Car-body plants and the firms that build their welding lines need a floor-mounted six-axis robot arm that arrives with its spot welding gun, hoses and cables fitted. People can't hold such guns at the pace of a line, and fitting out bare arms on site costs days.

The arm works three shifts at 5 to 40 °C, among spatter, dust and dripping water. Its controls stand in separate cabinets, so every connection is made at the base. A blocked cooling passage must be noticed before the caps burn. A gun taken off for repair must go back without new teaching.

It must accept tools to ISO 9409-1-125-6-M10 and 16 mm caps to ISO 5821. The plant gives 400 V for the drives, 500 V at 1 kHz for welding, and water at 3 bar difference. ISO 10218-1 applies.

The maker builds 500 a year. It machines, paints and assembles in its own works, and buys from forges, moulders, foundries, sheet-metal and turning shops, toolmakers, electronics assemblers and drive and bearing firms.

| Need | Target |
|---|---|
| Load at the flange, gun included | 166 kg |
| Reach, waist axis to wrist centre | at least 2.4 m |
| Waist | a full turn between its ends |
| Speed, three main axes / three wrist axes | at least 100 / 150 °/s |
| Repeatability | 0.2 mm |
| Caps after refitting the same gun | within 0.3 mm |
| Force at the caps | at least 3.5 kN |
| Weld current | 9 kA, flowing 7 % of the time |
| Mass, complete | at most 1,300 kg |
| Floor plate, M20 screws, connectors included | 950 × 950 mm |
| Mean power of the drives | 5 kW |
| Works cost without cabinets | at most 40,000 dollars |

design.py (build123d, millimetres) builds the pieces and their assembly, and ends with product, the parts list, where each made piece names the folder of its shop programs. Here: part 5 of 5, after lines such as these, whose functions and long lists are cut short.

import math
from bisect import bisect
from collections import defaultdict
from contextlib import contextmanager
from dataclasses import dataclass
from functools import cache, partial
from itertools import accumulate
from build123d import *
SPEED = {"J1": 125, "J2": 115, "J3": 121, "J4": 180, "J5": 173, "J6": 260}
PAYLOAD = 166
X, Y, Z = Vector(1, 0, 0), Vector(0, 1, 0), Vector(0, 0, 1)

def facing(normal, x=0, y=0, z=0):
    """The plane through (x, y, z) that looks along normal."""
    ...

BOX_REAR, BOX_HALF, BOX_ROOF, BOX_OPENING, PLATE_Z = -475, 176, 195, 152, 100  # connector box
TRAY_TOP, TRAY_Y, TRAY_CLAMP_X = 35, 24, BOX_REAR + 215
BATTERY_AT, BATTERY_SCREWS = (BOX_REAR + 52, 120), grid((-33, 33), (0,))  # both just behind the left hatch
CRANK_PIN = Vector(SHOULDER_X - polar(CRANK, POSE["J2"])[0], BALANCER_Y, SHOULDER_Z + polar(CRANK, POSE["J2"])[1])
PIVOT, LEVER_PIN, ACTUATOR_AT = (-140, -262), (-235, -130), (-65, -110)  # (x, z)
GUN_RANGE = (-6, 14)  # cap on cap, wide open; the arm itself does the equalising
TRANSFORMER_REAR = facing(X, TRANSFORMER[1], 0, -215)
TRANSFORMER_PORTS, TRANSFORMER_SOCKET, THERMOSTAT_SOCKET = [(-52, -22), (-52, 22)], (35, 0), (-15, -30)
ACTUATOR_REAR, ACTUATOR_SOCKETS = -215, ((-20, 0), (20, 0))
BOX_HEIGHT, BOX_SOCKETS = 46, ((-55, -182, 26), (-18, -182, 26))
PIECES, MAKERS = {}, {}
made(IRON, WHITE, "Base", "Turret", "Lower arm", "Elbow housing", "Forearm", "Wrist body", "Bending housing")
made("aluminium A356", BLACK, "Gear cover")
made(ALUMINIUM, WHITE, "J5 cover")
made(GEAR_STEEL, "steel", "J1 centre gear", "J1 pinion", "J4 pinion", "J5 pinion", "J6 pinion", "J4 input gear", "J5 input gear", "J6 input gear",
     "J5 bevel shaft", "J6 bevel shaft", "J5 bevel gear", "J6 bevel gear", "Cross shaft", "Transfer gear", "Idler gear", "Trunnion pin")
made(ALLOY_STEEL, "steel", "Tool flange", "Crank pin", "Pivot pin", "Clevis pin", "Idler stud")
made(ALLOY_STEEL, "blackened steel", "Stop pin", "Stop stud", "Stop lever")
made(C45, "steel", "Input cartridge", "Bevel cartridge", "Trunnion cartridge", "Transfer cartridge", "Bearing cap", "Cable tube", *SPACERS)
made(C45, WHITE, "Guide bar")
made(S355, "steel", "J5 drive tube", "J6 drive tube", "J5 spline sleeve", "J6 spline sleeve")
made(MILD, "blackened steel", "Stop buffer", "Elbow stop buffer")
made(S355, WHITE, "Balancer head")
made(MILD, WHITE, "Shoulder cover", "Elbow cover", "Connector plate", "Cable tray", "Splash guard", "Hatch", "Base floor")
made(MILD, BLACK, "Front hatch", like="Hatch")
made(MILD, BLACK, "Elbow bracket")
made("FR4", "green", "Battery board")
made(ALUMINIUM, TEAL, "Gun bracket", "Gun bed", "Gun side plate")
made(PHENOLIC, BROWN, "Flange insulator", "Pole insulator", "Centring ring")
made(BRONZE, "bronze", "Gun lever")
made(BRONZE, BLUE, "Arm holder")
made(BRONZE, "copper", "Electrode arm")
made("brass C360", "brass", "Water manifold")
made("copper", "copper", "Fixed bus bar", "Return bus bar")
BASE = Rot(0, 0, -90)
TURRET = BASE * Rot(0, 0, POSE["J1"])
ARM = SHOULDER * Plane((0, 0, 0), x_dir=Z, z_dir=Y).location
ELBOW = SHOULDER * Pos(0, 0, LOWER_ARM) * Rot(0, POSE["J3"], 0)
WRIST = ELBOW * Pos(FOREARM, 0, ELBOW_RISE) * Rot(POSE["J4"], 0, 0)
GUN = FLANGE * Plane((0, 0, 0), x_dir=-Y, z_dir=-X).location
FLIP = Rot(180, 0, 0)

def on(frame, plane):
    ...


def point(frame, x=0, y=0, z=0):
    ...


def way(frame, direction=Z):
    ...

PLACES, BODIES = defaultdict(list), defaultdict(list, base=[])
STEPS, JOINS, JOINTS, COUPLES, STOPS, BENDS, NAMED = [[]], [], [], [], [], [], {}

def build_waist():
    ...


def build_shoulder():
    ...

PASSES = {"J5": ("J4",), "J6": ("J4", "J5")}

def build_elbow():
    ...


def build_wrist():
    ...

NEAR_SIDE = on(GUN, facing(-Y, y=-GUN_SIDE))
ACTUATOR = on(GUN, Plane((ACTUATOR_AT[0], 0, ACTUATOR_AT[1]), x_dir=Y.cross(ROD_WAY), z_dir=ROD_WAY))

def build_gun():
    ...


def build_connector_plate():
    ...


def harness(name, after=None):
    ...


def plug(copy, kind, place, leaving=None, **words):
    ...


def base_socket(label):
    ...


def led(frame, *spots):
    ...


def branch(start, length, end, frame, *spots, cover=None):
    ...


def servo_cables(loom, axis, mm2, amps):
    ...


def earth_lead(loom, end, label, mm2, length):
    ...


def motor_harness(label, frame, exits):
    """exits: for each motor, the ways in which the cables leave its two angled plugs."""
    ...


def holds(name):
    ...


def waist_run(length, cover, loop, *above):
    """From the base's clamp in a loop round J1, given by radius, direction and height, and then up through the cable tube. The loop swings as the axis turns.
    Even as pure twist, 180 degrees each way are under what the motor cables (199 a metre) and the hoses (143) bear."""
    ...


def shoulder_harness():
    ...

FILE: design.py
def arm_harness():
    loom = motor_harness("arm", ELBOW, (((-0.6, 0, 1), (-1, 0, 0.6)), ((0, 0.3, 1), (0, 1, 0.2)), ((0, 0.6, 1), (0, 0.5, 1)), ((0, 0.2, 1), (0, 0.8, 1))))
    loom["holds"] = holds("arm harness")
    loom["runs"] = [
        {"via": ["power", 225, "base"], "cover": "ties"}, {"via": ["signals", 245, "base"], "cover": "ties"}, ["backup", 175, "base"],
        waist_run(960, "braid", ((140, 168, 55), (85, 110, 40), (100, 50, 65), (80, 15, 125), (42, 10, 210)), (24, 15, 310), (28, 12, 430)),
        {"via": ["turret", 700, *led(TURRET, (70, 290, 530), (215, 310, 690), (220, 262, 810)), "arm low", 371, "arm high", 695, *led(ARM, (880, -10, 315), (1090, 20, 335)), "elbow"],
         "cover": "white conduit 32"},
        branch("elbow", 850, "J3 power", ELBOW, (15, 295, 320), (-70, 220, 325), (-175, 160, 305), (-195, 0, 215), (-180, -170, 150), (-145, -255, 85), cover="braid"),
        branch("elbow", 960, "J3 encoder", ELBOW, (15, 295, 310), (-70, 220, 315), (-175, 160, 292), (-195, 0, 200), (-185, -170, 135), (-150, -310, 50), cover="braid"),
        branch("elbow", 555, "J4 power", ELBOW, (22, 290, 320), (-55, 140, 385), (-84, 30, 432), (-85, -50, 410)),
        branch("elbow", 500, "J4 encoder", ELBOW, (15, 295, 315), (-120, 150, 365), (-175, 40, 385), cover="braid"),
        branch("elbow", 310, "J5 power", ELBOW, (15, 315, 300), (-65, 235, 310)),
        branch("elbow", 370, "J5 encoder", ELBOW, (10, 300, 295), (-130, 205, 290), cover="braid"),
        branch("elbow", 735, "J6 power", ELBOW, (28, 290, 325), (-35, 135, 392), (-66, 20, 440), (-75, -100, 400), (-85, -142, 300)),
        branch("elbow", 620, "J6 encoder", ELBOW, (12, 295, 320), (-160, 160, 325), (-180, -40, 305), cover="braid")]
    return loom


def hose(colour, d, start, end):
    return {"kind": f"{colour} PU water hose", "d": d, "from": start, "to": end}


def dress_pack():
    loom, rear = harness("Dress pack", NAMED["plate screws"][0]), on(GUN, TRANSFORMER_REAR)
    power, encoder = [ACTUATOR * Pos(*spot, ACTUATOR_REAR - 12) * FLIP for spot in ACTUATOR_SOCKETS]
    loom["ends"] = {"weld": {**base_socket("weld"), "mm2": 25}, "power": base_socket("gun power"), "signals": base_socket("gun signals"),
                    **{label: NAMED[label] for label in ("water in", "water out", "supply feed", "return feed")},
                    "transformer": plug("Weld transformer-1", "M40 3", rear * Pos(*TRANSFORMER_SOCKET, 18), way(GUN, Y), amps=135, mm2=25),
                    "GUN power": plug("Gun actuator body-1", "M23 6", power, way(GUN, Y)), "GUN encoder": plug("Gun actuator body-1", "M12 8", encoder, way(GUN, Y)),
                    "box": plug("Terminal box-1", "M12 4", on(NEAR_SIDE, facing(-Y, *BOX_SOCKETS[0])), way(GUN, -X))}
    loom["holds"] = holds("dress pack")
    servo_cables(loom, "GUN", 1, 4)
    signals = (("24V", "brown"), ("THERMOSTAT", "white"), ("24V_RETURN", "blue"), ("FLOW", "black"))
    loom["cables"] += [{"kind": "4x0.5 robot cable", "from": "signals", "to": "box", "cores": [[net, str(5 + k), str(1 + k), colour, 0.5] for k, (net, colour) in enumerate(signals)]},
                       hose("black", 14, "water in", "supply feed"), hose("black", 14, "water out", "return feed")]
    loom["wires"] = [[net, f"weld.{pin}", f"transformer.{pin}", f"25 mm2 flex 600 V {colour}", amps]
                     for net, pin, colour, amps in (("WELD_U", 1, "black", 57), ("WELD_V", 2, "black", 57), ("PE", "PE", "green-yellow", 0))]
    loom["runs"] = [
        *[[end, length, "base"] for end, length in (("weld", 225), ("power", 220), ("signals", 235), ("water in", 230), ("water out", 225))],
        waist_run(1280, "sleeve", ((185, 215, 55), (188, 265, 36), (188, 310, 36), (160, 350, 60), (95, 20, 130)), (-14, 0, 290), (-24, 8, 430)),
        {"via": ["turret", 780, *led(TURRET, (10, 320, 510), (170, 365, 630), (190, 290, 760)), "arm low", 1085, *led(ARM, (620, -55, 305), (900, -70, 345), (1130, -30, 365)), "elbow"],
         "cover": "white conduit 48"},
        {"via": ["elbow", 600, *led(ELBOW, (-30, 325, 370), (90, 170, 425)), "head", 1030, *led(ELBOW, (640, -60, 480)), "forearm"], "cover": "grey conduit 36"},
        {"via": ["forearm", 500, *led(WRIST, (-130, 185, 55), (-20, 215, 25)), "wrist",
                 1080, *led(GUN, (20, -175, 35), (-120, -140, 45), (-185, 0, 65), (-110, 140, 65)), "gun"], "cover": "sleeve"},
        branch("gun", 570, "transformer", GUN, (-95, 145, -190), (-70, 145, -280), (60, 140, -275), (190, 125, -225), cover="conduit 23"),
        branch("gun", 415, "GUN power", GUN, (-30, 135, -165), (90, 135, -160), (190, 95, -105)),
        branch("gun", 380, "GUN encoder", GUN, (-25, 120, -140), (90, 120, -125), (178, 85, -65)),
        branch("gun", 390, "box", GUN, (-70, 125, -150), (-106, 95, -170), (-108, 0, -174), (-108, -90, -185)),
        branch("gun", 470, "hoses", GUN, (-35, 160, -150), (55, 185, -140), (100, 130, -35), cover="sleeve"),
        branch("hoses", 215, "supply feed", GUN, (85, -100, -30)), branch("hoses", 230, "return feed", GUN, (90, -120, -24))]
    earth_lead(loom, "weld", "weld", 16, 195)
    return loom


def gun_hose(name, colour, start, end, length, *spots, d=10):
    return {**harness(name), "ends": {"a": NAMED[start], "b": NAMED[end]}, "runs": [["a", length, *led(GUN, *spots), "b"]], "cables": [hose(colour, d, "a", "b")]}


def harnesses():
    thermostat = {**harness("Thermostat lead"), "runs": [["a", 310, *led(GUN, (180, -105, -270), (70, -125, -235)), "b"]], "ends": {
        "a": plug("Weld transformer-1", "M12 3", on(GUN, TRANSFORMER_REAR) * Pos(*THERMOSTAT_SOCKET, 10), way(GUN, Vector(0, -0.8, -0.6))),
        "b": plug("Terminal box-1", "M12 3", on(NEAR_SIDE, facing(-Y, *BOX_SOCKETS[1])), way(GUN, X))},
        "cables": [{"kind": "2x0.34 cable", "from": "a", "to": "b", "cores": [["24V", "1", "1", "brown", 0.1], ["THERMOSTAT", "3", "3", "blue", 0.1]]}]}
    lead = on(BASE, facing(-Y, BATTERY_AT[0] + 15, BATTERY_AT[1] - 16, TRAY_TOP + 13))
    battery = {**harness("Battery lead", "Encoder battery-1"), "ends": {"pack": plug("Encoder battery-1", "lead", lead), "board": {"board": "Battery board-1", "ref": "J1"}},
               "runs": [["pack", 95, "board"]], "wires": [["VBAT", "pack.1", "board.1", "AWG24 red", 0.01], ["GND", "pack.2", "board.2", "AWG24 black", 0.01]]}
    strap = {**harness("Earth strap"), "ends": {"plate": NAMED["strap", "earth"], "base": NAMED["plate", "earth"]},
             "runs": [["plate", 345, *led(BASE, (BOX_REAR - 22, 130, 50), (BOX_REAR - 15, 200, 45), (-420, 290, 38)), "base"]], "wires": [["PE", "plate.1", "base.1", "16 mm2 flex green-yellow", 0]]}
    return [battery, strap, shoulder_harness(), arm_harness(), dress_pack(), thermostat,
            gun_hose("Supply loop", "white", "supply loop", "supply", 490, (-150, -135, -22), (-165, -145, -125), (-80, -155, -205), (0, -158, -210), d=14),
            gun_hose("Return loop", "red", "return", "return loop", 450, (-5, -170, -165), (-80, -170, -185), (-140, -155, -115), (-130, -135, -40), d=14),
            gun_hose("Arm supply hose", "blue", "supply arms", "fixed arm in", 375, (150, -130, -230), (135, -60, -345)),
            gun_hose("Arm link hose", "blue", "fixed arm out", "moving arm in", 340, (90, 55, -400), (0, 110, -385)),
            gun_hose("Arm return hose", "blue", "moving arm out", "transformer in", 630, (0, 115, -395), (190, 80, -345), (285, 0, -280)),
            gun_hose("Transformer return hose", "red", "transformer out", "return transformer", 310, (260, -85, -150), (200, -108, -88))]
if __name__ == "__main__":
    build_waist()
    build_shoulder()
    build_elbow()
    build_wrist()
    build_gun()
    build_connector_plate()
    shape = {name: maker() for name, maker in MAKERS.items()}
    assembly = Compound(children=[
        *[place * shape["Base"] for place in PLACES["Base"]],  # Base
        *[place * shape["Turret"] for place in PLACES["Turret"]],  # Turret
        *[place * shape["Lower arm"] for place in PLACES["Lower arm"]],  # Lower arm
        *[place * shape["Elbow housing"] for place in PLACES["Elbow housing"]],  # Elbow housing
        *[place * shape["Forearm"] for place in PLACES["Forearm"]],  # Forearm
        *[place * shape["Wrist body"] for place in PLACES["Wrist body"]],  # Wrist body
        *[place * shape["Bending housing"] for place in PLACES["Bending housing"]],  # Bending housing
        *[place * shape["Gear cover"] for place in PLACES["Gear cover"]],  # Gear cover
        *[place * shape["J5 cover"] for place in PLACES["J5 cover"]],  # J5 cover
        *[place * shape["J1 centre gear"] for place in PLACES["J1 centre gear"]],  # J1 centre gear
        *[place * shape["J1 pinion"] for place in PLACES["J1 pinion"]],  # J1 pinion
        *[place * shape["J4 pinion"] for place in PLACES["J4 pinion"]],  # J4 pinion
        *[place * shape["J5 pinion"] for place in PLACES["J5 pinion"]],  # J5 pinion
        *[place * shape["J6 pinion"] for place in PLACES["J6 pinion"]],  # J6 pinion
        *[place * shape["J4 input gear"] for place in PLACES["J4 input gear"]],  # J4 input gear
        *[place * shape["J5 input gear"] for place in PLACES["J5 input gear"]],  # J5 input gear
        *[place * shape["J6 input gear"] for place in PLACES["J6 input gear"]],  # J6 input gear
        *[place * shape["J5 bevel shaft"] for place in PLACES["J5 bevel shaft"]],  # J5 bevel shaft
        *[place * shape["J6 bevel shaft"] for place in PLACES["J6 bevel shaft"]],  # J6 bevel shaft
        *[place * shape["J5 bevel gear"] for place in PLACES["J5 bevel gear"]],  # J5 bevel gear
        *[place * shape["J6 bevel gear"] for place in PLACES["J6 bevel gear"]],  # J6 bevel gear
        *[place * shape["Cross shaft"] for place in PLACES["Cross shaft"]],  # Cross shaft
        *[place * shape["Transfer gear"] for place in PLACES["Transfer gear"]],  # Transfer gear
        *[place * shape["Idler gear"] for place in PLACES["Idler gear"]],  # Idler gear
        *[place * shape["Trunnion pin"] for place in PLACES["Trunnion pin"]],  # Trunnion pin
        *[place * shape["Tool flange"] for place in PLACES["Tool flange"]],  # Tool flange
        *[place * shape["Crank pin"] for place in PLACES["Crank pin"]],  # Crank pin
        *[place * shape["Pivot pin"] for place in PLACES["Pivot pin"]],  # Pivot pin
        *[place * shape["Clevis pin"] for place in PLACES["Clevis pin"]],  # Clevis pin
        *[place * shape["Idler stud"] for place in PLACES["Idler stud"]],  # Idler stud
        *[place * shape["Stop pin"] for place in PLACES["Stop pin"]],  # Stop pin
        *[place * shape["Stop stud"] for place in PLACES["Stop stud"]],  # Stop stud
        *[place * shape["Stop lever"] for place in PLACES["Stop lever"]],  # Stop lever
        *[place * shape["Input cartridge"] for place in PLACES["Input cartridge"]],  # Input cartridge
        *[place * shape["Bevel cartridge"] for place in PLACES["Bevel cartridge"]],  # Bevel cartridge
        *[place * shape["Trunnion cartridge"] for place in PLACES["Trunnion cartridge"]],  # Trunnion cartridge
        *[place * shape["Transfer cartridge"] for place in PLACES["Transfer cartridge"]],  # Transfer cartridge
        *[place * shape["Bearing cap"] for place in PLACES["Bearing cap"]],  # Bearing cap
        *[place * shape["Cable tube"] for place in PLACES["Cable tube"]],  # Cable tube
        *[place * shape["Cross shaft spacer"] for place in PLACES["Cross shaft spacer"]],  # Cross shaft spacer
        *[place * shape["J5 shaft spacer"] for place in PLACES["J5 shaft spacer"]],  # J5 shaft spacer
        *[place * shape["J6 shaft spacer"] for place in PLACES["J6 shaft spacer"]],  # J6 shaft spacer
        *[place * shape["Guide bar"] for place in PLACES["Guide bar"]],  # Guide bar
        *[place * shape["J5 drive tube"] for place in PLACES["J5 drive tube"]],  # J5 drive tube
        *[place * shape["J6 drive tube"] for place in PLACES["J6 drive tube"]],  # J6 drive tube
        *[place * shape["J5 spline sleeve"] for place in PLACES["J5 spline sleeve"]],  # J5 spline sleeve
        *[place * shape["J6 spline sleeve"] for place in PLACES["J6 spline sleeve"]],  # J6 spline sleeve
        *[place * shape["Stop buffer"] for place in PLACES["Stop buffer"]],  # Stop buffer
        *[place * shape["Elbow stop buffer"] for place in PLACES["Elbow stop buffer"]],  # Elbow stop buffer
        *[place * shape["Balancer head"] for place in PLACES["Balancer head"]],  # Balancer head
        *[place * shape["Shoulder cover"] for place in PLACES["Shoulder cover"]],  # Shoulder cover
        *[place * shape["Elbow cover"] for place in PLACES["Elbow cover"]],  # Elbow cover
        *[place * shape["Connector plate"] for place in PLACES["Connector plate"]],  # Connector plate
        *[place * shape["Cable tray"] for place in PLACES["Cable tray"]],  # Cable tray
        *[place * shape["Splash guard"] for place in PLACES["Splash guard"]],  # Splash guard
        *[place * shape["Hatch"] for place in PLACES["Hatch"]],  # Hatch
        *[place * shape["Base floor"] for place in PLACES["Base floor"]],  # Base floor
        *[place * shape["Front hatch"] for place in PLACES["Front hatch"]],  # Front hatch
        *[place * shape["Elbow bracket"] for place in PLACES["Elbow bracket"]],  # Elbow bracket
        *[place * shape["Battery board"] for place in PLACES["Battery board"]],  # Battery board
        *[place * shape["Gun bracket"] for place in PLACES["Gun bracket"]],  # Gun bracket
        *[place * shape["Gun bed"] for place in PLACES["Gun bed"]],  # Gun bed
        *[place * shape["Gun side plate"] for place in PLACES["Gun side plate"]],  # Gun side plate
        *[place * shape["Flange insulator"] for place in PLACES["Flange insulator"]],  # Flange insulator
        *[place * shape["Pole insulator"] for place in PLACES["Pole insulator"]],  # Pole insulator
        *[place * shape["Centring ring"] for place in PLACES["Centring ring"]],  # Centring ring
        *[place * shape["Gun lever"] for place in PLACES["Gun lever"]],  # Gun lever
        *[place * shape["Arm holder"] for place in PLACES["Arm holder"]],  # Arm holder
        *[place * shape["Electrode arm"] for place in PLACES["Electrode arm"]],  # Electrode arm
        *[place * shape["Water manifold"] for place in PLACES["Water manifold"]],  # Water manifold
        *[place * shape["Fixed bus bar"] for place in PLACES["Fixed bus bar"]],  # Fixed bus bar
        *[place * shape["Return bus bar"] for place in PLACES["Return bus bar"]],  # Return bus bar
        *[place * shape["Screw M8x20, thread lock"] for place in PLACES["Screw M8x20, thread lock"]],  # Screw M8x20, thread lock
        *[place * shape["J1 reducer case"] for place in PLACES["J1 reducer case"]],  # J1 reducer case
        *[place * shape["J1 reducer carrier"] for place in PLACES["J1 reducer carrier"]],  # J1 reducer carrier
        *[place * shape["J1 main bearing"] for place in PLACES["J1 main bearing"]],  # J1 main bearing
        *[place * shape["J1 oil seal"] for place in PLACES["J1 oil seal"]],  # J1 oil seal
        *[place * shape["J1 O-ring"] for place in PLACES["J1 O-ring"]],  # J1 O-ring
        *[place * shape["J1 reducer input sleeve"] for place in PLACES["J1 reducer input sleeve"]],  # J1 reducer input sleeve
        *[place * shape["Screw M8x40, thread lock"] for place in PLACES["Screw M8x40, thread lock"]],  # Screw M8x40, thread lock
        *[place * shape["Cable tube seal"] for place in PLACES["Cable tube seal"]],  # Cable tube seal
        *[place * shape["Screw M16x60"] for place in PLACES["Screw M16x60"]],  # Screw M16x60
        *[place * shape["Grease plug, thread sealant"] for place in PLACES["Grease plug, thread sealant"]],  # Grease plug, thread sealant
        *[place * shape["Cable clamp 64"] for place in PLACES["Cable clamp 64"]],  # Cable clamp 64
        *[place * shape["Screw M6x20"] for place in PLACES["Screw M6x20"]],  # Screw M6x20
        *[place * shape["Cable clamp 43"] for place in PLACES["Cable clamp 43"]],  # Cable clamp 43
        *[place * shape["Cable clamp 22"] for place in PLACES["Cable clamp 22"]],  # Cable clamp 22
        *[place * shape["Eye bolt"] for place in PLACES["Eye bolt"]],  # Eye bolt
        *[place * shape["J2 reducer case"] for place in PLACES["J2 reducer case"]],  # J2 reducer case
        *[place * shape["J2 reducer carrier"] for place in PLACES["J2 reducer carrier"]],  # J2 reducer carrier
        *[place * shape["J2 main bearing"] for place in PLACES["J2 main bearing"]],  # J2 main bearing
        *[place * shape["J2 oil seal"] for place in PLACES["J2 oil seal"]],  # J2 oil seal
        *[place * shape["J2 O-ring"] for place in PLACES["J2 O-ring"]],  # J2 O-ring
        *[place * shape["Screw M12x50"] for place in PLACES["Screw M12x50"]],  # Screw M12x50
        *[place * shape["Screw M16x50"] for place in PLACES["Screw M16x50"]],  # Screw M16x50
        *[place * shape["Trunnion needle bearing"] for place in PLACES["Trunnion needle bearing"]],  # Trunnion needle bearing
        *[place * shape["Thrust washer"] for place in PLACES["Thrust washer"]],  # Thrust washer
        *[place * shape["Balancer cylinder"] for place in PLACES["Balancer cylinder"]],  # Balancer cylinder
        *[place * shape["Balancer rod"] for place in PLACES["Balancer rod"]],  # Balancer rod
        *[place * shape["Screw M8x70"] for place in PLACES["Screw M8x70"]],  # Screw M8x70
        *[place * shape["Rod end, thread lock"] for place in PLACES["Rod end, thread lock"]],  # Rod end, thread lock
        *[place * shape["Rod end ring"] for place in PLACES["Rod end ring"]],  # Rod end ring
        *[place * shape["Screw M8x25"] for place in PLACES["Screw M8x25"]],  # Screw M8x25
        *[place * shape["Grease nipple"] for place in PLACES["Grease nipple"]],  # Grease nipple
        *[place * shape["End washer M12, heavy"] for place in PLACES["End washer M12, heavy"]],  # End washer M12, heavy
        *[place * shape["End screw M12x35, thread lock"] for place in PLACES["End screw M12x35, thread lock"]],  # End screw M12x35, thread lock
        *[place * shape["J2 reducer input gear"] for place in PLACES["J2 reducer input gear"]],  # J2 reducer input gear
        *[place * shape["Shoulder motor stator"] for place in PLACES["Shoulder motor stator"]],  # Shoulder motor stator
        *[place * shape["Shoulder motor rotor"] for place in PLACES["Shoulder motor rotor"]],  # Shoulder motor rotor
        *[place * shape["Shoulder motor brake"] for place in PLACES["Shoulder motor brake"]],  # Shoulder motor brake
        *[place * shape["Shoulder motor encoder"] for place in PLACES["Shoulder motor encoder"]],  # Shoulder motor encoder
        *[place * shape["Shoulder motor bearing"] for place in PLACES["Shoulder motor bearing"]],  # Shoulder motor bearing
        *[place * shape["End washer M12"] for place in PLACES["End washer M12"]],  # End washer M12
        *[place * shape["End screw M12x45, thread lock"] for place in PLACES["End screw M12x45, thread lock"]],  # End screw M12x45, thread lock
        *[place * shape["Screw M12x35"] for place in PLACES["Screw M12x35"]],  # Screw M12x35
        *[place * shape["Main motor stator"] for place in PLACES["Main motor stator"]],  # Main motor stator
        *[place * shape["Main motor rotor"] for place in PLACES["Main motor rotor"]],  # Main motor rotor
        *[place * shape["Main motor brake"] for place in PLACES["Main motor brake"]],  # Main motor brake
        *[place * shape["Main motor encoder"] for place in PLACES["Main motor encoder"]],  # Main motor encoder
        *[place * shape["Main motor bearing"] for place in PLACES["Main motor bearing"]],  # Main motor bearing
        *[place * shape["End screw M12x30, thread lock"] for place in PLACES["End screw M12x30, thread lock"]],  # End screw M12x30, thread lock
        *[place * shape["J3 reducer case"] for place in PLACES["J3 reducer case"]],  # J3 reducer case
        *[place * shape["J3 reducer carrier"] for place in PLACES["J3 reducer carrier"]],  # J3 reducer carrier
        *[place * shape["J3 main bearing"] for place in PLACES["J3 main bearing"]],  # J3 main bearing
        *[place * shape["J3 oil seal"] for place in PLACES["J3 oil seal"]],  # J3 oil seal
        *[place * shape["J3 O-ring"] for place in PLACES["J3 O-ring"]],  # J3 O-ring
        *[place * shape["Screw M10x45"] for place in PLACES["Screw M10x45"]],  # Screw M10x45
        *[place * shape["J3 reducer input gear"] for place in PLACES["J3 reducer input gear"]],  # J3 reducer input gear
        *[place * shape["Bearing 6004 inner ring"] for place in PLACES["Bearing 6004 inner ring"]],  # Bearing 6004 inner ring
        *[place * shape["Bearing 6004 outer ring"] for place in PLACES["Bearing 6004 outer ring"]],  # Bearing 6004 outer ring
        *[place * shape["End washer M6"] for place in PLACES["End washer M6"]],  # End washer M6
        *[place * shape["End screw M6x16, thread lock"] for place in PLACES["End screw M6x16, thread lock"]],  # End screw M6x16, thread lock
        *[place * shape["Bearing 6908 inner ring"] for place in PLACES["Bearing 6908 inner ring"]],  # Bearing 6908 inner ring
        *[place * shape["Bearing 6908 outer ring"] for place in PLACES["Bearing 6908 outer ring"]],  # Bearing 6908 outer ring
        *[place * shape["J5 drive seal"] for place in PLACES["J5 drive seal"]],  # J5 drive seal
        *[place * shape["J6 gear seal"] for place in PLACES["J6 gear seal"]],  # J6 gear seal
        *[place * shape["Gear needle bearing"] for place in PLACES["Gear needle bearing"]],  # Gear needle bearing
        *[place * shape["Locknut KM8, thread lock"] for place in PLACES["Locknut KM8, thread lock"]],  # Locknut KM8, thread lock
        *[place * shape["Screw M6x20, thread lock"] for place in PLACES["Screw M6x20, thread lock"]],  # Screw M6x20, thread lock
        *[place * shape["J4 reducer case"] for place in PLACES["J4 reducer case"]],  # J4 reducer case
        *[place * shape["J4 reducer carrier"] for place in PLACES["J4 reducer carrier"]],  # J4 reducer carrier
        *[place * shape["J4 main bearing"] for place in PLACES["J4 main bearing"]],  # J4 main bearing
        *[place * shape["J4 oil seal"] for place in PLACES["J4 oil seal"]],  # J4 oil seal
        *[place * shape["J4 O-ring"] for place in PLACES["J4 O-ring"]],  # J4 O-ring
        *[place * shape["J4 reducer input sleeve"] for place in PLACES["J4 reducer input sleeve"]],  # J4 reducer input sleeve
        *[place * shape["J4 sleeve seal"] for place in PLACES["J4 sleeve seal"]],  # J4 sleeve seal
        *[place * shape["J4 gear seal"] for place in PLACES["J4 gear seal"]],  # J4 gear seal
        *[place * shape["Bearing 6814 inner ring"] for place in PLACES["Bearing 6814 inner ring"]],  # Bearing 6814 inner ring
        *[place * shape["Bearing 6814 outer ring"] for place in PLACES["Bearing 6814 outer ring"]],  # Bearing 6814 outer ring
        *[place * shape["Screw M8x35"] for place in PLACES["Screw M8x35"]],  # Screw M8x35
        *[place * shape["Wrist motor stator"] for place in PLACES["Wrist motor stator"]],  # Wrist motor stator
        *[place * shape["Wrist motor rotor"] for place in PLACES["Wrist motor rotor"]],  # Wrist motor rotor
        *[place * shape["Wrist motor brake"] for place in PLACES["Wrist motor brake"]],  # Wrist motor brake
        *[place * shape["Wrist motor encoder"] for place in PLACES["Wrist motor encoder"]],  # Wrist motor encoder
        *[place * shape["Wrist motor bearing"] for place in PLACES["Wrist motor bearing"]],  # Wrist motor bearing
        *[place * shape["End washer M8"] for place in PLACES["End washer M8"]],  # End washer M8
        *[place * shape["End screw M8x25, thread lock"] for place in PLACES["End screw M8x25, thread lock"]],  # End screw M8x25, thread lock
        *[place * shape["Cable clamp 48"] for place in PLACES["Cable clamp 48"]],  # Cable clamp 48
        *[place * shape["Screw M6x12, thread lock"] for place in PLACES["Screw M6x12, thread lock"]],  # Screw M6x12, thread lock
        *[place * shape["Screw M8x16, thread lock"] for place in PLACES["Screw M8x16, thread lock"]],  # Screw M8x16, thread lock
        *[place * shape["Screw M6x16"] for place in PLACES["Screw M6x16"]],  # Screw M6x16
        *[place * shape["Screw M10x60"] for place in PLACES["Screw M10x60"]],  # Screw M10x60
        *[place * shape["Wear band"] for place in PLACES["Wear band"]],  # Wear band
        *[place * shape["Flange dowel"] for place in PLACES["Flange dowel"]],  # Flange dowel
        *[place * shape["Shim 40"] for place in PLACES["Shim 40"]],  # Shim 40
        *[place * shape["Bearing 6903 inner ring"] for place in PLACES["Bearing 6903 inner ring"]],  # Bearing 6903 inner ring
        *[place * shape["Bearing 6903 outer ring"] for place in PLACES["Bearing 6903 outer ring"]],  # Bearing 6903 outer ring
        *[place * shape["Bearing 6903 cage"] for place in PLACES["Bearing 6903 cage"]],  # Bearing 6903 cage
        *[place * shape["J6 mitre seal"] for place in PLACES["J6 mitre seal"]],  # J6 mitre seal
        *[place * shape["Shim 17"] for place in PLACES["Shim 17"]],  # Shim 17
        *[place * shape["Locknut KM3, thread lock"] for place in PLACES["Locknut KM3, thread lock"]],  # Locknut KM3, thread lock
        *[place * shape["J5 reducer case"] for place in PLACES["J5 reducer case"]],  # J5 reducer case
        *[place * shape["J5 reducer carrier"] for place in PLACES["J5 reducer carrier"]],  # J5 reducer carrier
        *[place * shape["J5 main bearing"] for place in PLACES["J5 main bearing"]],  # J5 main bearing
        *[place * shape["J5 oil seal"] for place in PLACES["J5 oil seal"]],  # J5 oil seal
        *[place * shape["J5 O-ring"] for place in PLACES["J5 O-ring"]],  # J5 O-ring
        *[place * shape["J5 reducer input shaft"] for place in PLACES["J5 reducer input shaft"]],  # J5 reducer input shaft
        *[place * shape["J5 reducer bearing 6005 inner ring"] for place in PLACES["J5 reducer bearing 6005 inner ring"]],  # J5 reducer bearing 6005 inner ring
        *[place * shape["J5 reducer bearing 6005 outer ring"] for place in PLACES["J5 reducer bearing 6005 outer ring"]],  # J5 reducer bearing 6005 outer ring
        *[place * shape["J5 reducer bearing 6801 inner ring"] for place in PLACES["J5 reducer bearing 6801 inner ring"]],  # J5 reducer bearing 6801 inner ring
        *[place * shape["J5 reducer bearing 6801 outer ring"] for place in PLACES["J5 reducer bearing 6801 outer ring"]],  # J5 reducer bearing 6801 outer ring
        *[place * shape["Shim 20"] for place in PLACES["Shim 20"]],  # Shim 20
        *[place * shape["End screw M8x20, thread lock"] for place in PLACES["End screw M8x20, thread lock"]],  # End screw M8x20, thread lock
        *[place * shape["Screw M10x80"] for place in PLACES["Screw M10x80"]],  # Screw M10x80
        *[place * shape["Screw M8x40"] for place in PLACES["Screw M8x40"]],  # Screw M8x40
        *[place * shape["Shim 15"] for place in PLACES["Shim 15"]],  # Shim 15
        *[place * shape["Bearing 6002 inner ring"] for place in PLACES["Bearing 6002 inner ring"]],  # Bearing 6002 inner ring
        *[place * shape["Bearing 6002 outer ring"] for place in PLACES["Bearing 6002 outer ring"]],  # Bearing 6002 outer ring
        *[place * shape["Spacer ring"] for place in PLACES["Spacer ring"]],  # Spacer ring
        *[place * shape["Key 5x5x20"] for place in PLACES["Key 5x5x20"]],  # Key 5x5x20
        *[place * shape["Screw M5x40"] for place in PLACES["Screw M5x40"]],  # Screw M5x40
        *[place * shape["J5 shaft seal"] for place in PLACES["J5 shaft seal"]],  # J5 shaft seal
        *[place * shape["Screw M5x25"] for place in PLACES["Screw M5x25"]],  # Screw M5x25
        *[place * shape["Bearing 6001 inner ring"] for place in PLACES["Bearing 6001 inner ring"]],  # Bearing 6001 inner ring
        *[place * shape["Bearing 6001 outer ring"] for place in PLACES["Bearing 6001 outer ring"]],  # Bearing 6001 outer ring
        *[place * shape["End washer M5"] for place in PLACES["End washer M5"]],  # End washer M5
        *[place * shape["End screw M5x30, thread lock"] for place in PLACES["End screw M5x30, thread lock"]],  # End screw M5x30, thread lock
        *[place * shape["Screw M5x16"] for place in PLACES["Screw M5x16"]],  # Screw M5x16
        *[place * shape["Ball knob"] for place in PLACES["Ball knob"]],  # Ball knob
        *[place * shape["Cable clamp 35"] for place in PLACES["Cable clamp 35"]],  # Cable clamp 35
        *[place * shape["J6 reducer case"] for place in PLACES["J6 reducer case"]],  # J6 reducer case
        *[place * shape["J6 reducer carrier"] for place in PLACES["J6 reducer carrier"]],  # J6 reducer carrier
        *[place * shape["J6 main bearing"] for place in PLACES["J6 main bearing"]],  # J6 main bearing
        *[place * shape["J6 oil seal"] for place in PLACES["J6 oil seal"]],  # J6 oil seal
        *[place * shape["J6 O-ring"] for place in PLACES["J6 O-ring"]],  # J6 O-ring
        *[place * shape["J6 reducer input shaft"] for place in PLACES["J6 reducer input shaft"]],  # J6 reducer input shaft
        *[place * shape["J6 reducer bearing 6003 inner ring"] for place in PLACES["J6 reducer bearing 6003 inner ring"]],  # J6 reducer bearing 6003 inner ring
        *[place * shape["J6 reducer bearing 6003 outer ring"] for place in PLACES["J6 reducer bearing 6003 outer ring"]],  # J6 reducer bearing 6003 outer ring
        *[place * shape["J6 reducer bearing 6001 inner ring"] for place in PLACES["J6 reducer bearing 6001 inner ring"]],  # J6 reducer bearing 6001 inner ring
        *[place * shape["J6 reducer bearing 6001 outer ring"] for place in PLACES["J6 reducer bearing 6001 outer ring"]],  # J6 reducer bearing 6001 outer ring
        *[place * shape["Shim 12"] for place in PLACES["Shim 12"]],  # Shim 12
        *[place * shape["End screw M5x20, thread lock"] for place in PLACES["End screw M5x20, thread lock"]],  # End screw M5x20, thread lock
        *[place * shape["Screw M6x30"] for place in PLACES["Screw M6x30"]],  # Screw M6x30
        *[place * shape["Screw M10x35, thread lock"] for place in PLACES["Screw M10x35, thread lock"]],  # Screw M10x35, thread lock
        *[place * shape["Dowel bush"] for place in PLACES["Dowel bush"]],  # Dowel bush
        *[place * shape["Insulating sleeve 22"] for place in PLACES["Insulating sleeve 22"]],  # Insulating sleeve 22
        *[place * shape["Washer M10"] for place in PLACES["Washer M10"]],  # Washer M10
        *[place * shape["Screw M10x40"] for place in PLACES["Screw M10x40"]],  # Screw M10x40
        *[place * shape["Cable clamp 25"] for place in PLACES["Cable clamp 25"]],  # Cable clamp 25
        *[place * shape["Actuator bush"] for place in PLACES["Actuator bush"]],  # Actuator bush
        *[place * shape["Weld transformer"] for place in PLACES["Weld transformer"]],  # Weld transformer
        *[place * shape["Screw M10x35"] for place in PLACES["Screw M10x35"]],  # Screw M10x35
        *[place * shape["Gun actuator body"] for place in PLACES["Gun actuator body"]],  # Gun actuator body
        *[place * shape["Gun actuator rod"] for place in PLACES["Gun actuator rod"]],  # Gun actuator rod
        *[place * shape["Bed dowel"] for place in PLACES["Bed dowel"]],  # Bed dowel
        *[place * shape["Insulating bush"] for place in PLACES["Insulating bush"]],  # Insulating bush
        *[place * shape["Screw M10x30"] for place in PLACES["Screw M10x30"]],  # Screw M10x30
        *[place * shape["Insulating sleeve 30"] for place in PLACES["Insulating sleeve 30"]],  # Insulating sleeve 30
        *[place * shape["Screw M10x55"] for place in PLACES["Screw M10x55"]],  # Screw M10x55
        *[place * shape["Electrode shank"] for place in PLACES["Electrode shank"]],  # Electrode shank
        *[place * shape["Screw M8x10, thread lock"] for place in PLACES["Screw M8x10, thread lock"]],  # Screw M8x10, thread lock
        *[place * shape["Cooling tube"] for place in PLACES["Cooling tube"]],  # Cooling tube
        *[place * shape["Water plug, thread sealant"] for place in PLACES["Water plug, thread sealant"]],  # Water plug, thread sealant
        *[place * shape["Electrode cap"] for place in PLACES["Electrode cap"]],  # Electrode cap
        *[place * shape["Hose fitting 10"] for place in PLACES["Hose fitting 10"]],  # Hose fitting 10
        *[place * shape["Shunt"] for place in PLACES["Shunt"]],  # Shunt
        *[place * shape["Screw M8x30"] for place in PLACES["Screw M8x30"]],  # Screw M8x30
        *[place * shape["Terminal box"] for place in PLACES["Terminal box"]],  # Terminal box
        *[place * shape["Hose fitting 14"] for place in PLACES["Hose fitting 14"]],  # Hose fitting 14
        *[place * shape["Hose elbow 14"] for place in PLACES["Hose elbow 14"]],  # Hose elbow 14
        *[place * shape["Screw M6x45"] for place in PLACES["Screw M6x45"]],  # Screw M6x45
        *[place * shape["Pull dowel"] for place in PLACES["Pull dowel"]],  # Pull dowel
        *[place * shape["Cable clamp 28"] for place in PLACES["Cable clamp 28"]],  # Cable clamp 28
        *[place * shape["Earth washer"] for place in PLACES["Earth washer"]],  # Earth washer
        *[place * shape["Earth screw"] for place in PLACES["Earth screw"]],  # Earth screw
        *[place * shape["Board spacer"] for place in PLACES["Board spacer"]],  # Board spacer
        *[place * shape["Screw M3x16"] for place in PLACES["Screw M3x16"]],  # Screw M3x16
        *[place * shape["Encoder battery"] for place in PLACES["Encoder battery"]],  # Encoder battery
        *[place * shape["Screw M3x8"] for place in PLACES["Screw M3x8"]],  # Screw M3x8
        *[place * shape["Screw M6x12"] for place in PLACES["Screw M6x12"]],  # Screw M6x12
        *[place * shape["Weld socket"] for place in PLACES["Weld socket"]],  # Weld socket
        *[place * shape["Screw M4x8"] for place in PLACES["Screw M4x8"]],  # Screw M4x8
        *[place * shape["Gun power socket"] for place in PLACES["Gun power socket"]],  # Gun power socket
        *[place * shape["Gun signals socket"] for place in PLACES["Gun signals socket"]],  # Gun signals socket
        *[place * shape["Arm power socket"] for place in PLACES["Arm power socket"]],  # Arm power socket
        *[place * shape["Arm signals socket"] for place in PLACES["Arm signals socket"]],  # Arm signals socket
        *[place * shape["Shoulder signals socket"] for place in PLACES["Shoulder signals socket"]],  # Shoulder signals socket
        *[place * shape["Shoulder power socket"] for place in PLACES["Shoulder power socket"]],  # Shoulder power socket
        *[place * shape["Water bulkhead"] for place in PLACES["Water bulkhead"]],  # Water bulkhead
        *[place * shape["Bulkhead nut"] for place in PLACES["Bulkhead nut"]],  # Bulkhead nut
        *[place * shape["Screw M5x10"] for place in PLACES["Screw M5x10"]],  # Screw M5x10
    ])
    RATINGS = {"J1": (3100, 7800), "J2": (6000, 17000), "J3": (3700, 9300), "J4": (1000, 2400), "J5": (980, 2000), "J6": (490, 1000)}  # N m
    product = {
        "name": "Six-axis spot welding robot arm, 166 kg, with servo gun",
        "yearly": 500,
        "pieces": PIECES,
        "bodies": BODIES,
        "joins": JOINS,
        "joints": JOINTS,
        "couples": COUPLES,
        "stops": STOPS,
        "followers": [{"joint": "stop lever", "between": ["Stop lever-1", "Stop pin-1"], "pushed": True}],
        "loops": [{"between": ["balancer rod", "lower arm"], "at": point(TURRET, *CRANK_PIN), "axis": way(TURRET, Y)},
                  {"between": ["actuator rod", "moving arm"], "at": point(GUN, LEVER_PIN[0], 0, LEVER_PIN[1]), "axis": way(GUN, Y)}],
        # The shunt is screwed fast at both ends and flexes in its bow
        "bends": BENDS,
        # The gun's actuator is linear, and is limited to 8.5 kN; it is rated here at the lever's pivot
        "drives": [*[{"joint": axis, "by": [NAMED[axis, "stator"], NAMED[axis, "rotor"]], "rated": rated, "peak": peak, "speed": SPEED[axis], "brake": True,
                      **({"with": PASSES[axis][-1]} if axis in PASSES else {})} for axis, (rated, peak) in RATINGS.items()],
                   {"joint": "gun", "by": ["Gun actuator body-1", "Gun actuator rod-1"], "rated": 450, "peak": 1200, "speed": 60, "brake": True}],
        "tools": [{"on": "Tool flange-1", "at": point(GUN), "payload_kg": PAYLOAD}],
        "harnesses": harnesses(),
        "order": STEPS[0],
        "show": [
            {"move": {"J1": -35, "J2": 62, "J3": -35, "J4": 6, "J5": -25, "J6": -30, "gun": 12}, "seconds": 1.5},
            {"move": {"J2": 68, "J3": -33, "J5": -33}, "seconds": 0.4},
            {"move": {"gun": GUN_RANGE[0]}, "seconds": 0.4},
            {"move": {"gun": GUN_RANGE[0]}, "seconds": 0.3},
            {"move": {"gun": 10}, "seconds": 0.4},
            {"move": {"J1": -65, "J2": 85, "J3": -58, "J4": 55, "J5": -45, "J6": -110}, "seconds": 1.2},
            {"move": {"gun": GUN_RANGE[0]}, "seconds": 0.4},
            {"move": {"gun": GUN_RANGE[0]}, "seconds": 0.3},
            {"move": {"gun": 10}, "seconds": 0.4},
            {"move": {"J1": 0, "J2": 0, "J3": 0, "J4": 0, "J5": 0, "J6": 0, "gun": 0}, "seconds": 1.7},
        ],
        # The dowel holes get their last pass of the reamer through plate and bed or bracket, with the frame screwed up on the pivot pin; a gun keeps its own bracket
        "tolerances": {"together": [["Gun bed", "Gun side plate"], ["Gun bracket", "Gun side plate"]]},
        "stands": False,
        "mounted": ["Base-1"],
        # The flows are those through the electrode arms; hoses join them and the transformer in series
        "spec": {"grams": 1070000, "volts": 400, "watts": 5000, "mates": [["Tool flange-1", "PCD 125"]],
                 "flows": [{"of": "water", "bar": 4, "bore": 1.5, **{end: NAMED[f"{arm} {end}", "mouth"] for end in ("in", "out")}} for arm in ("fixed arm", "moving arm")]},
    }
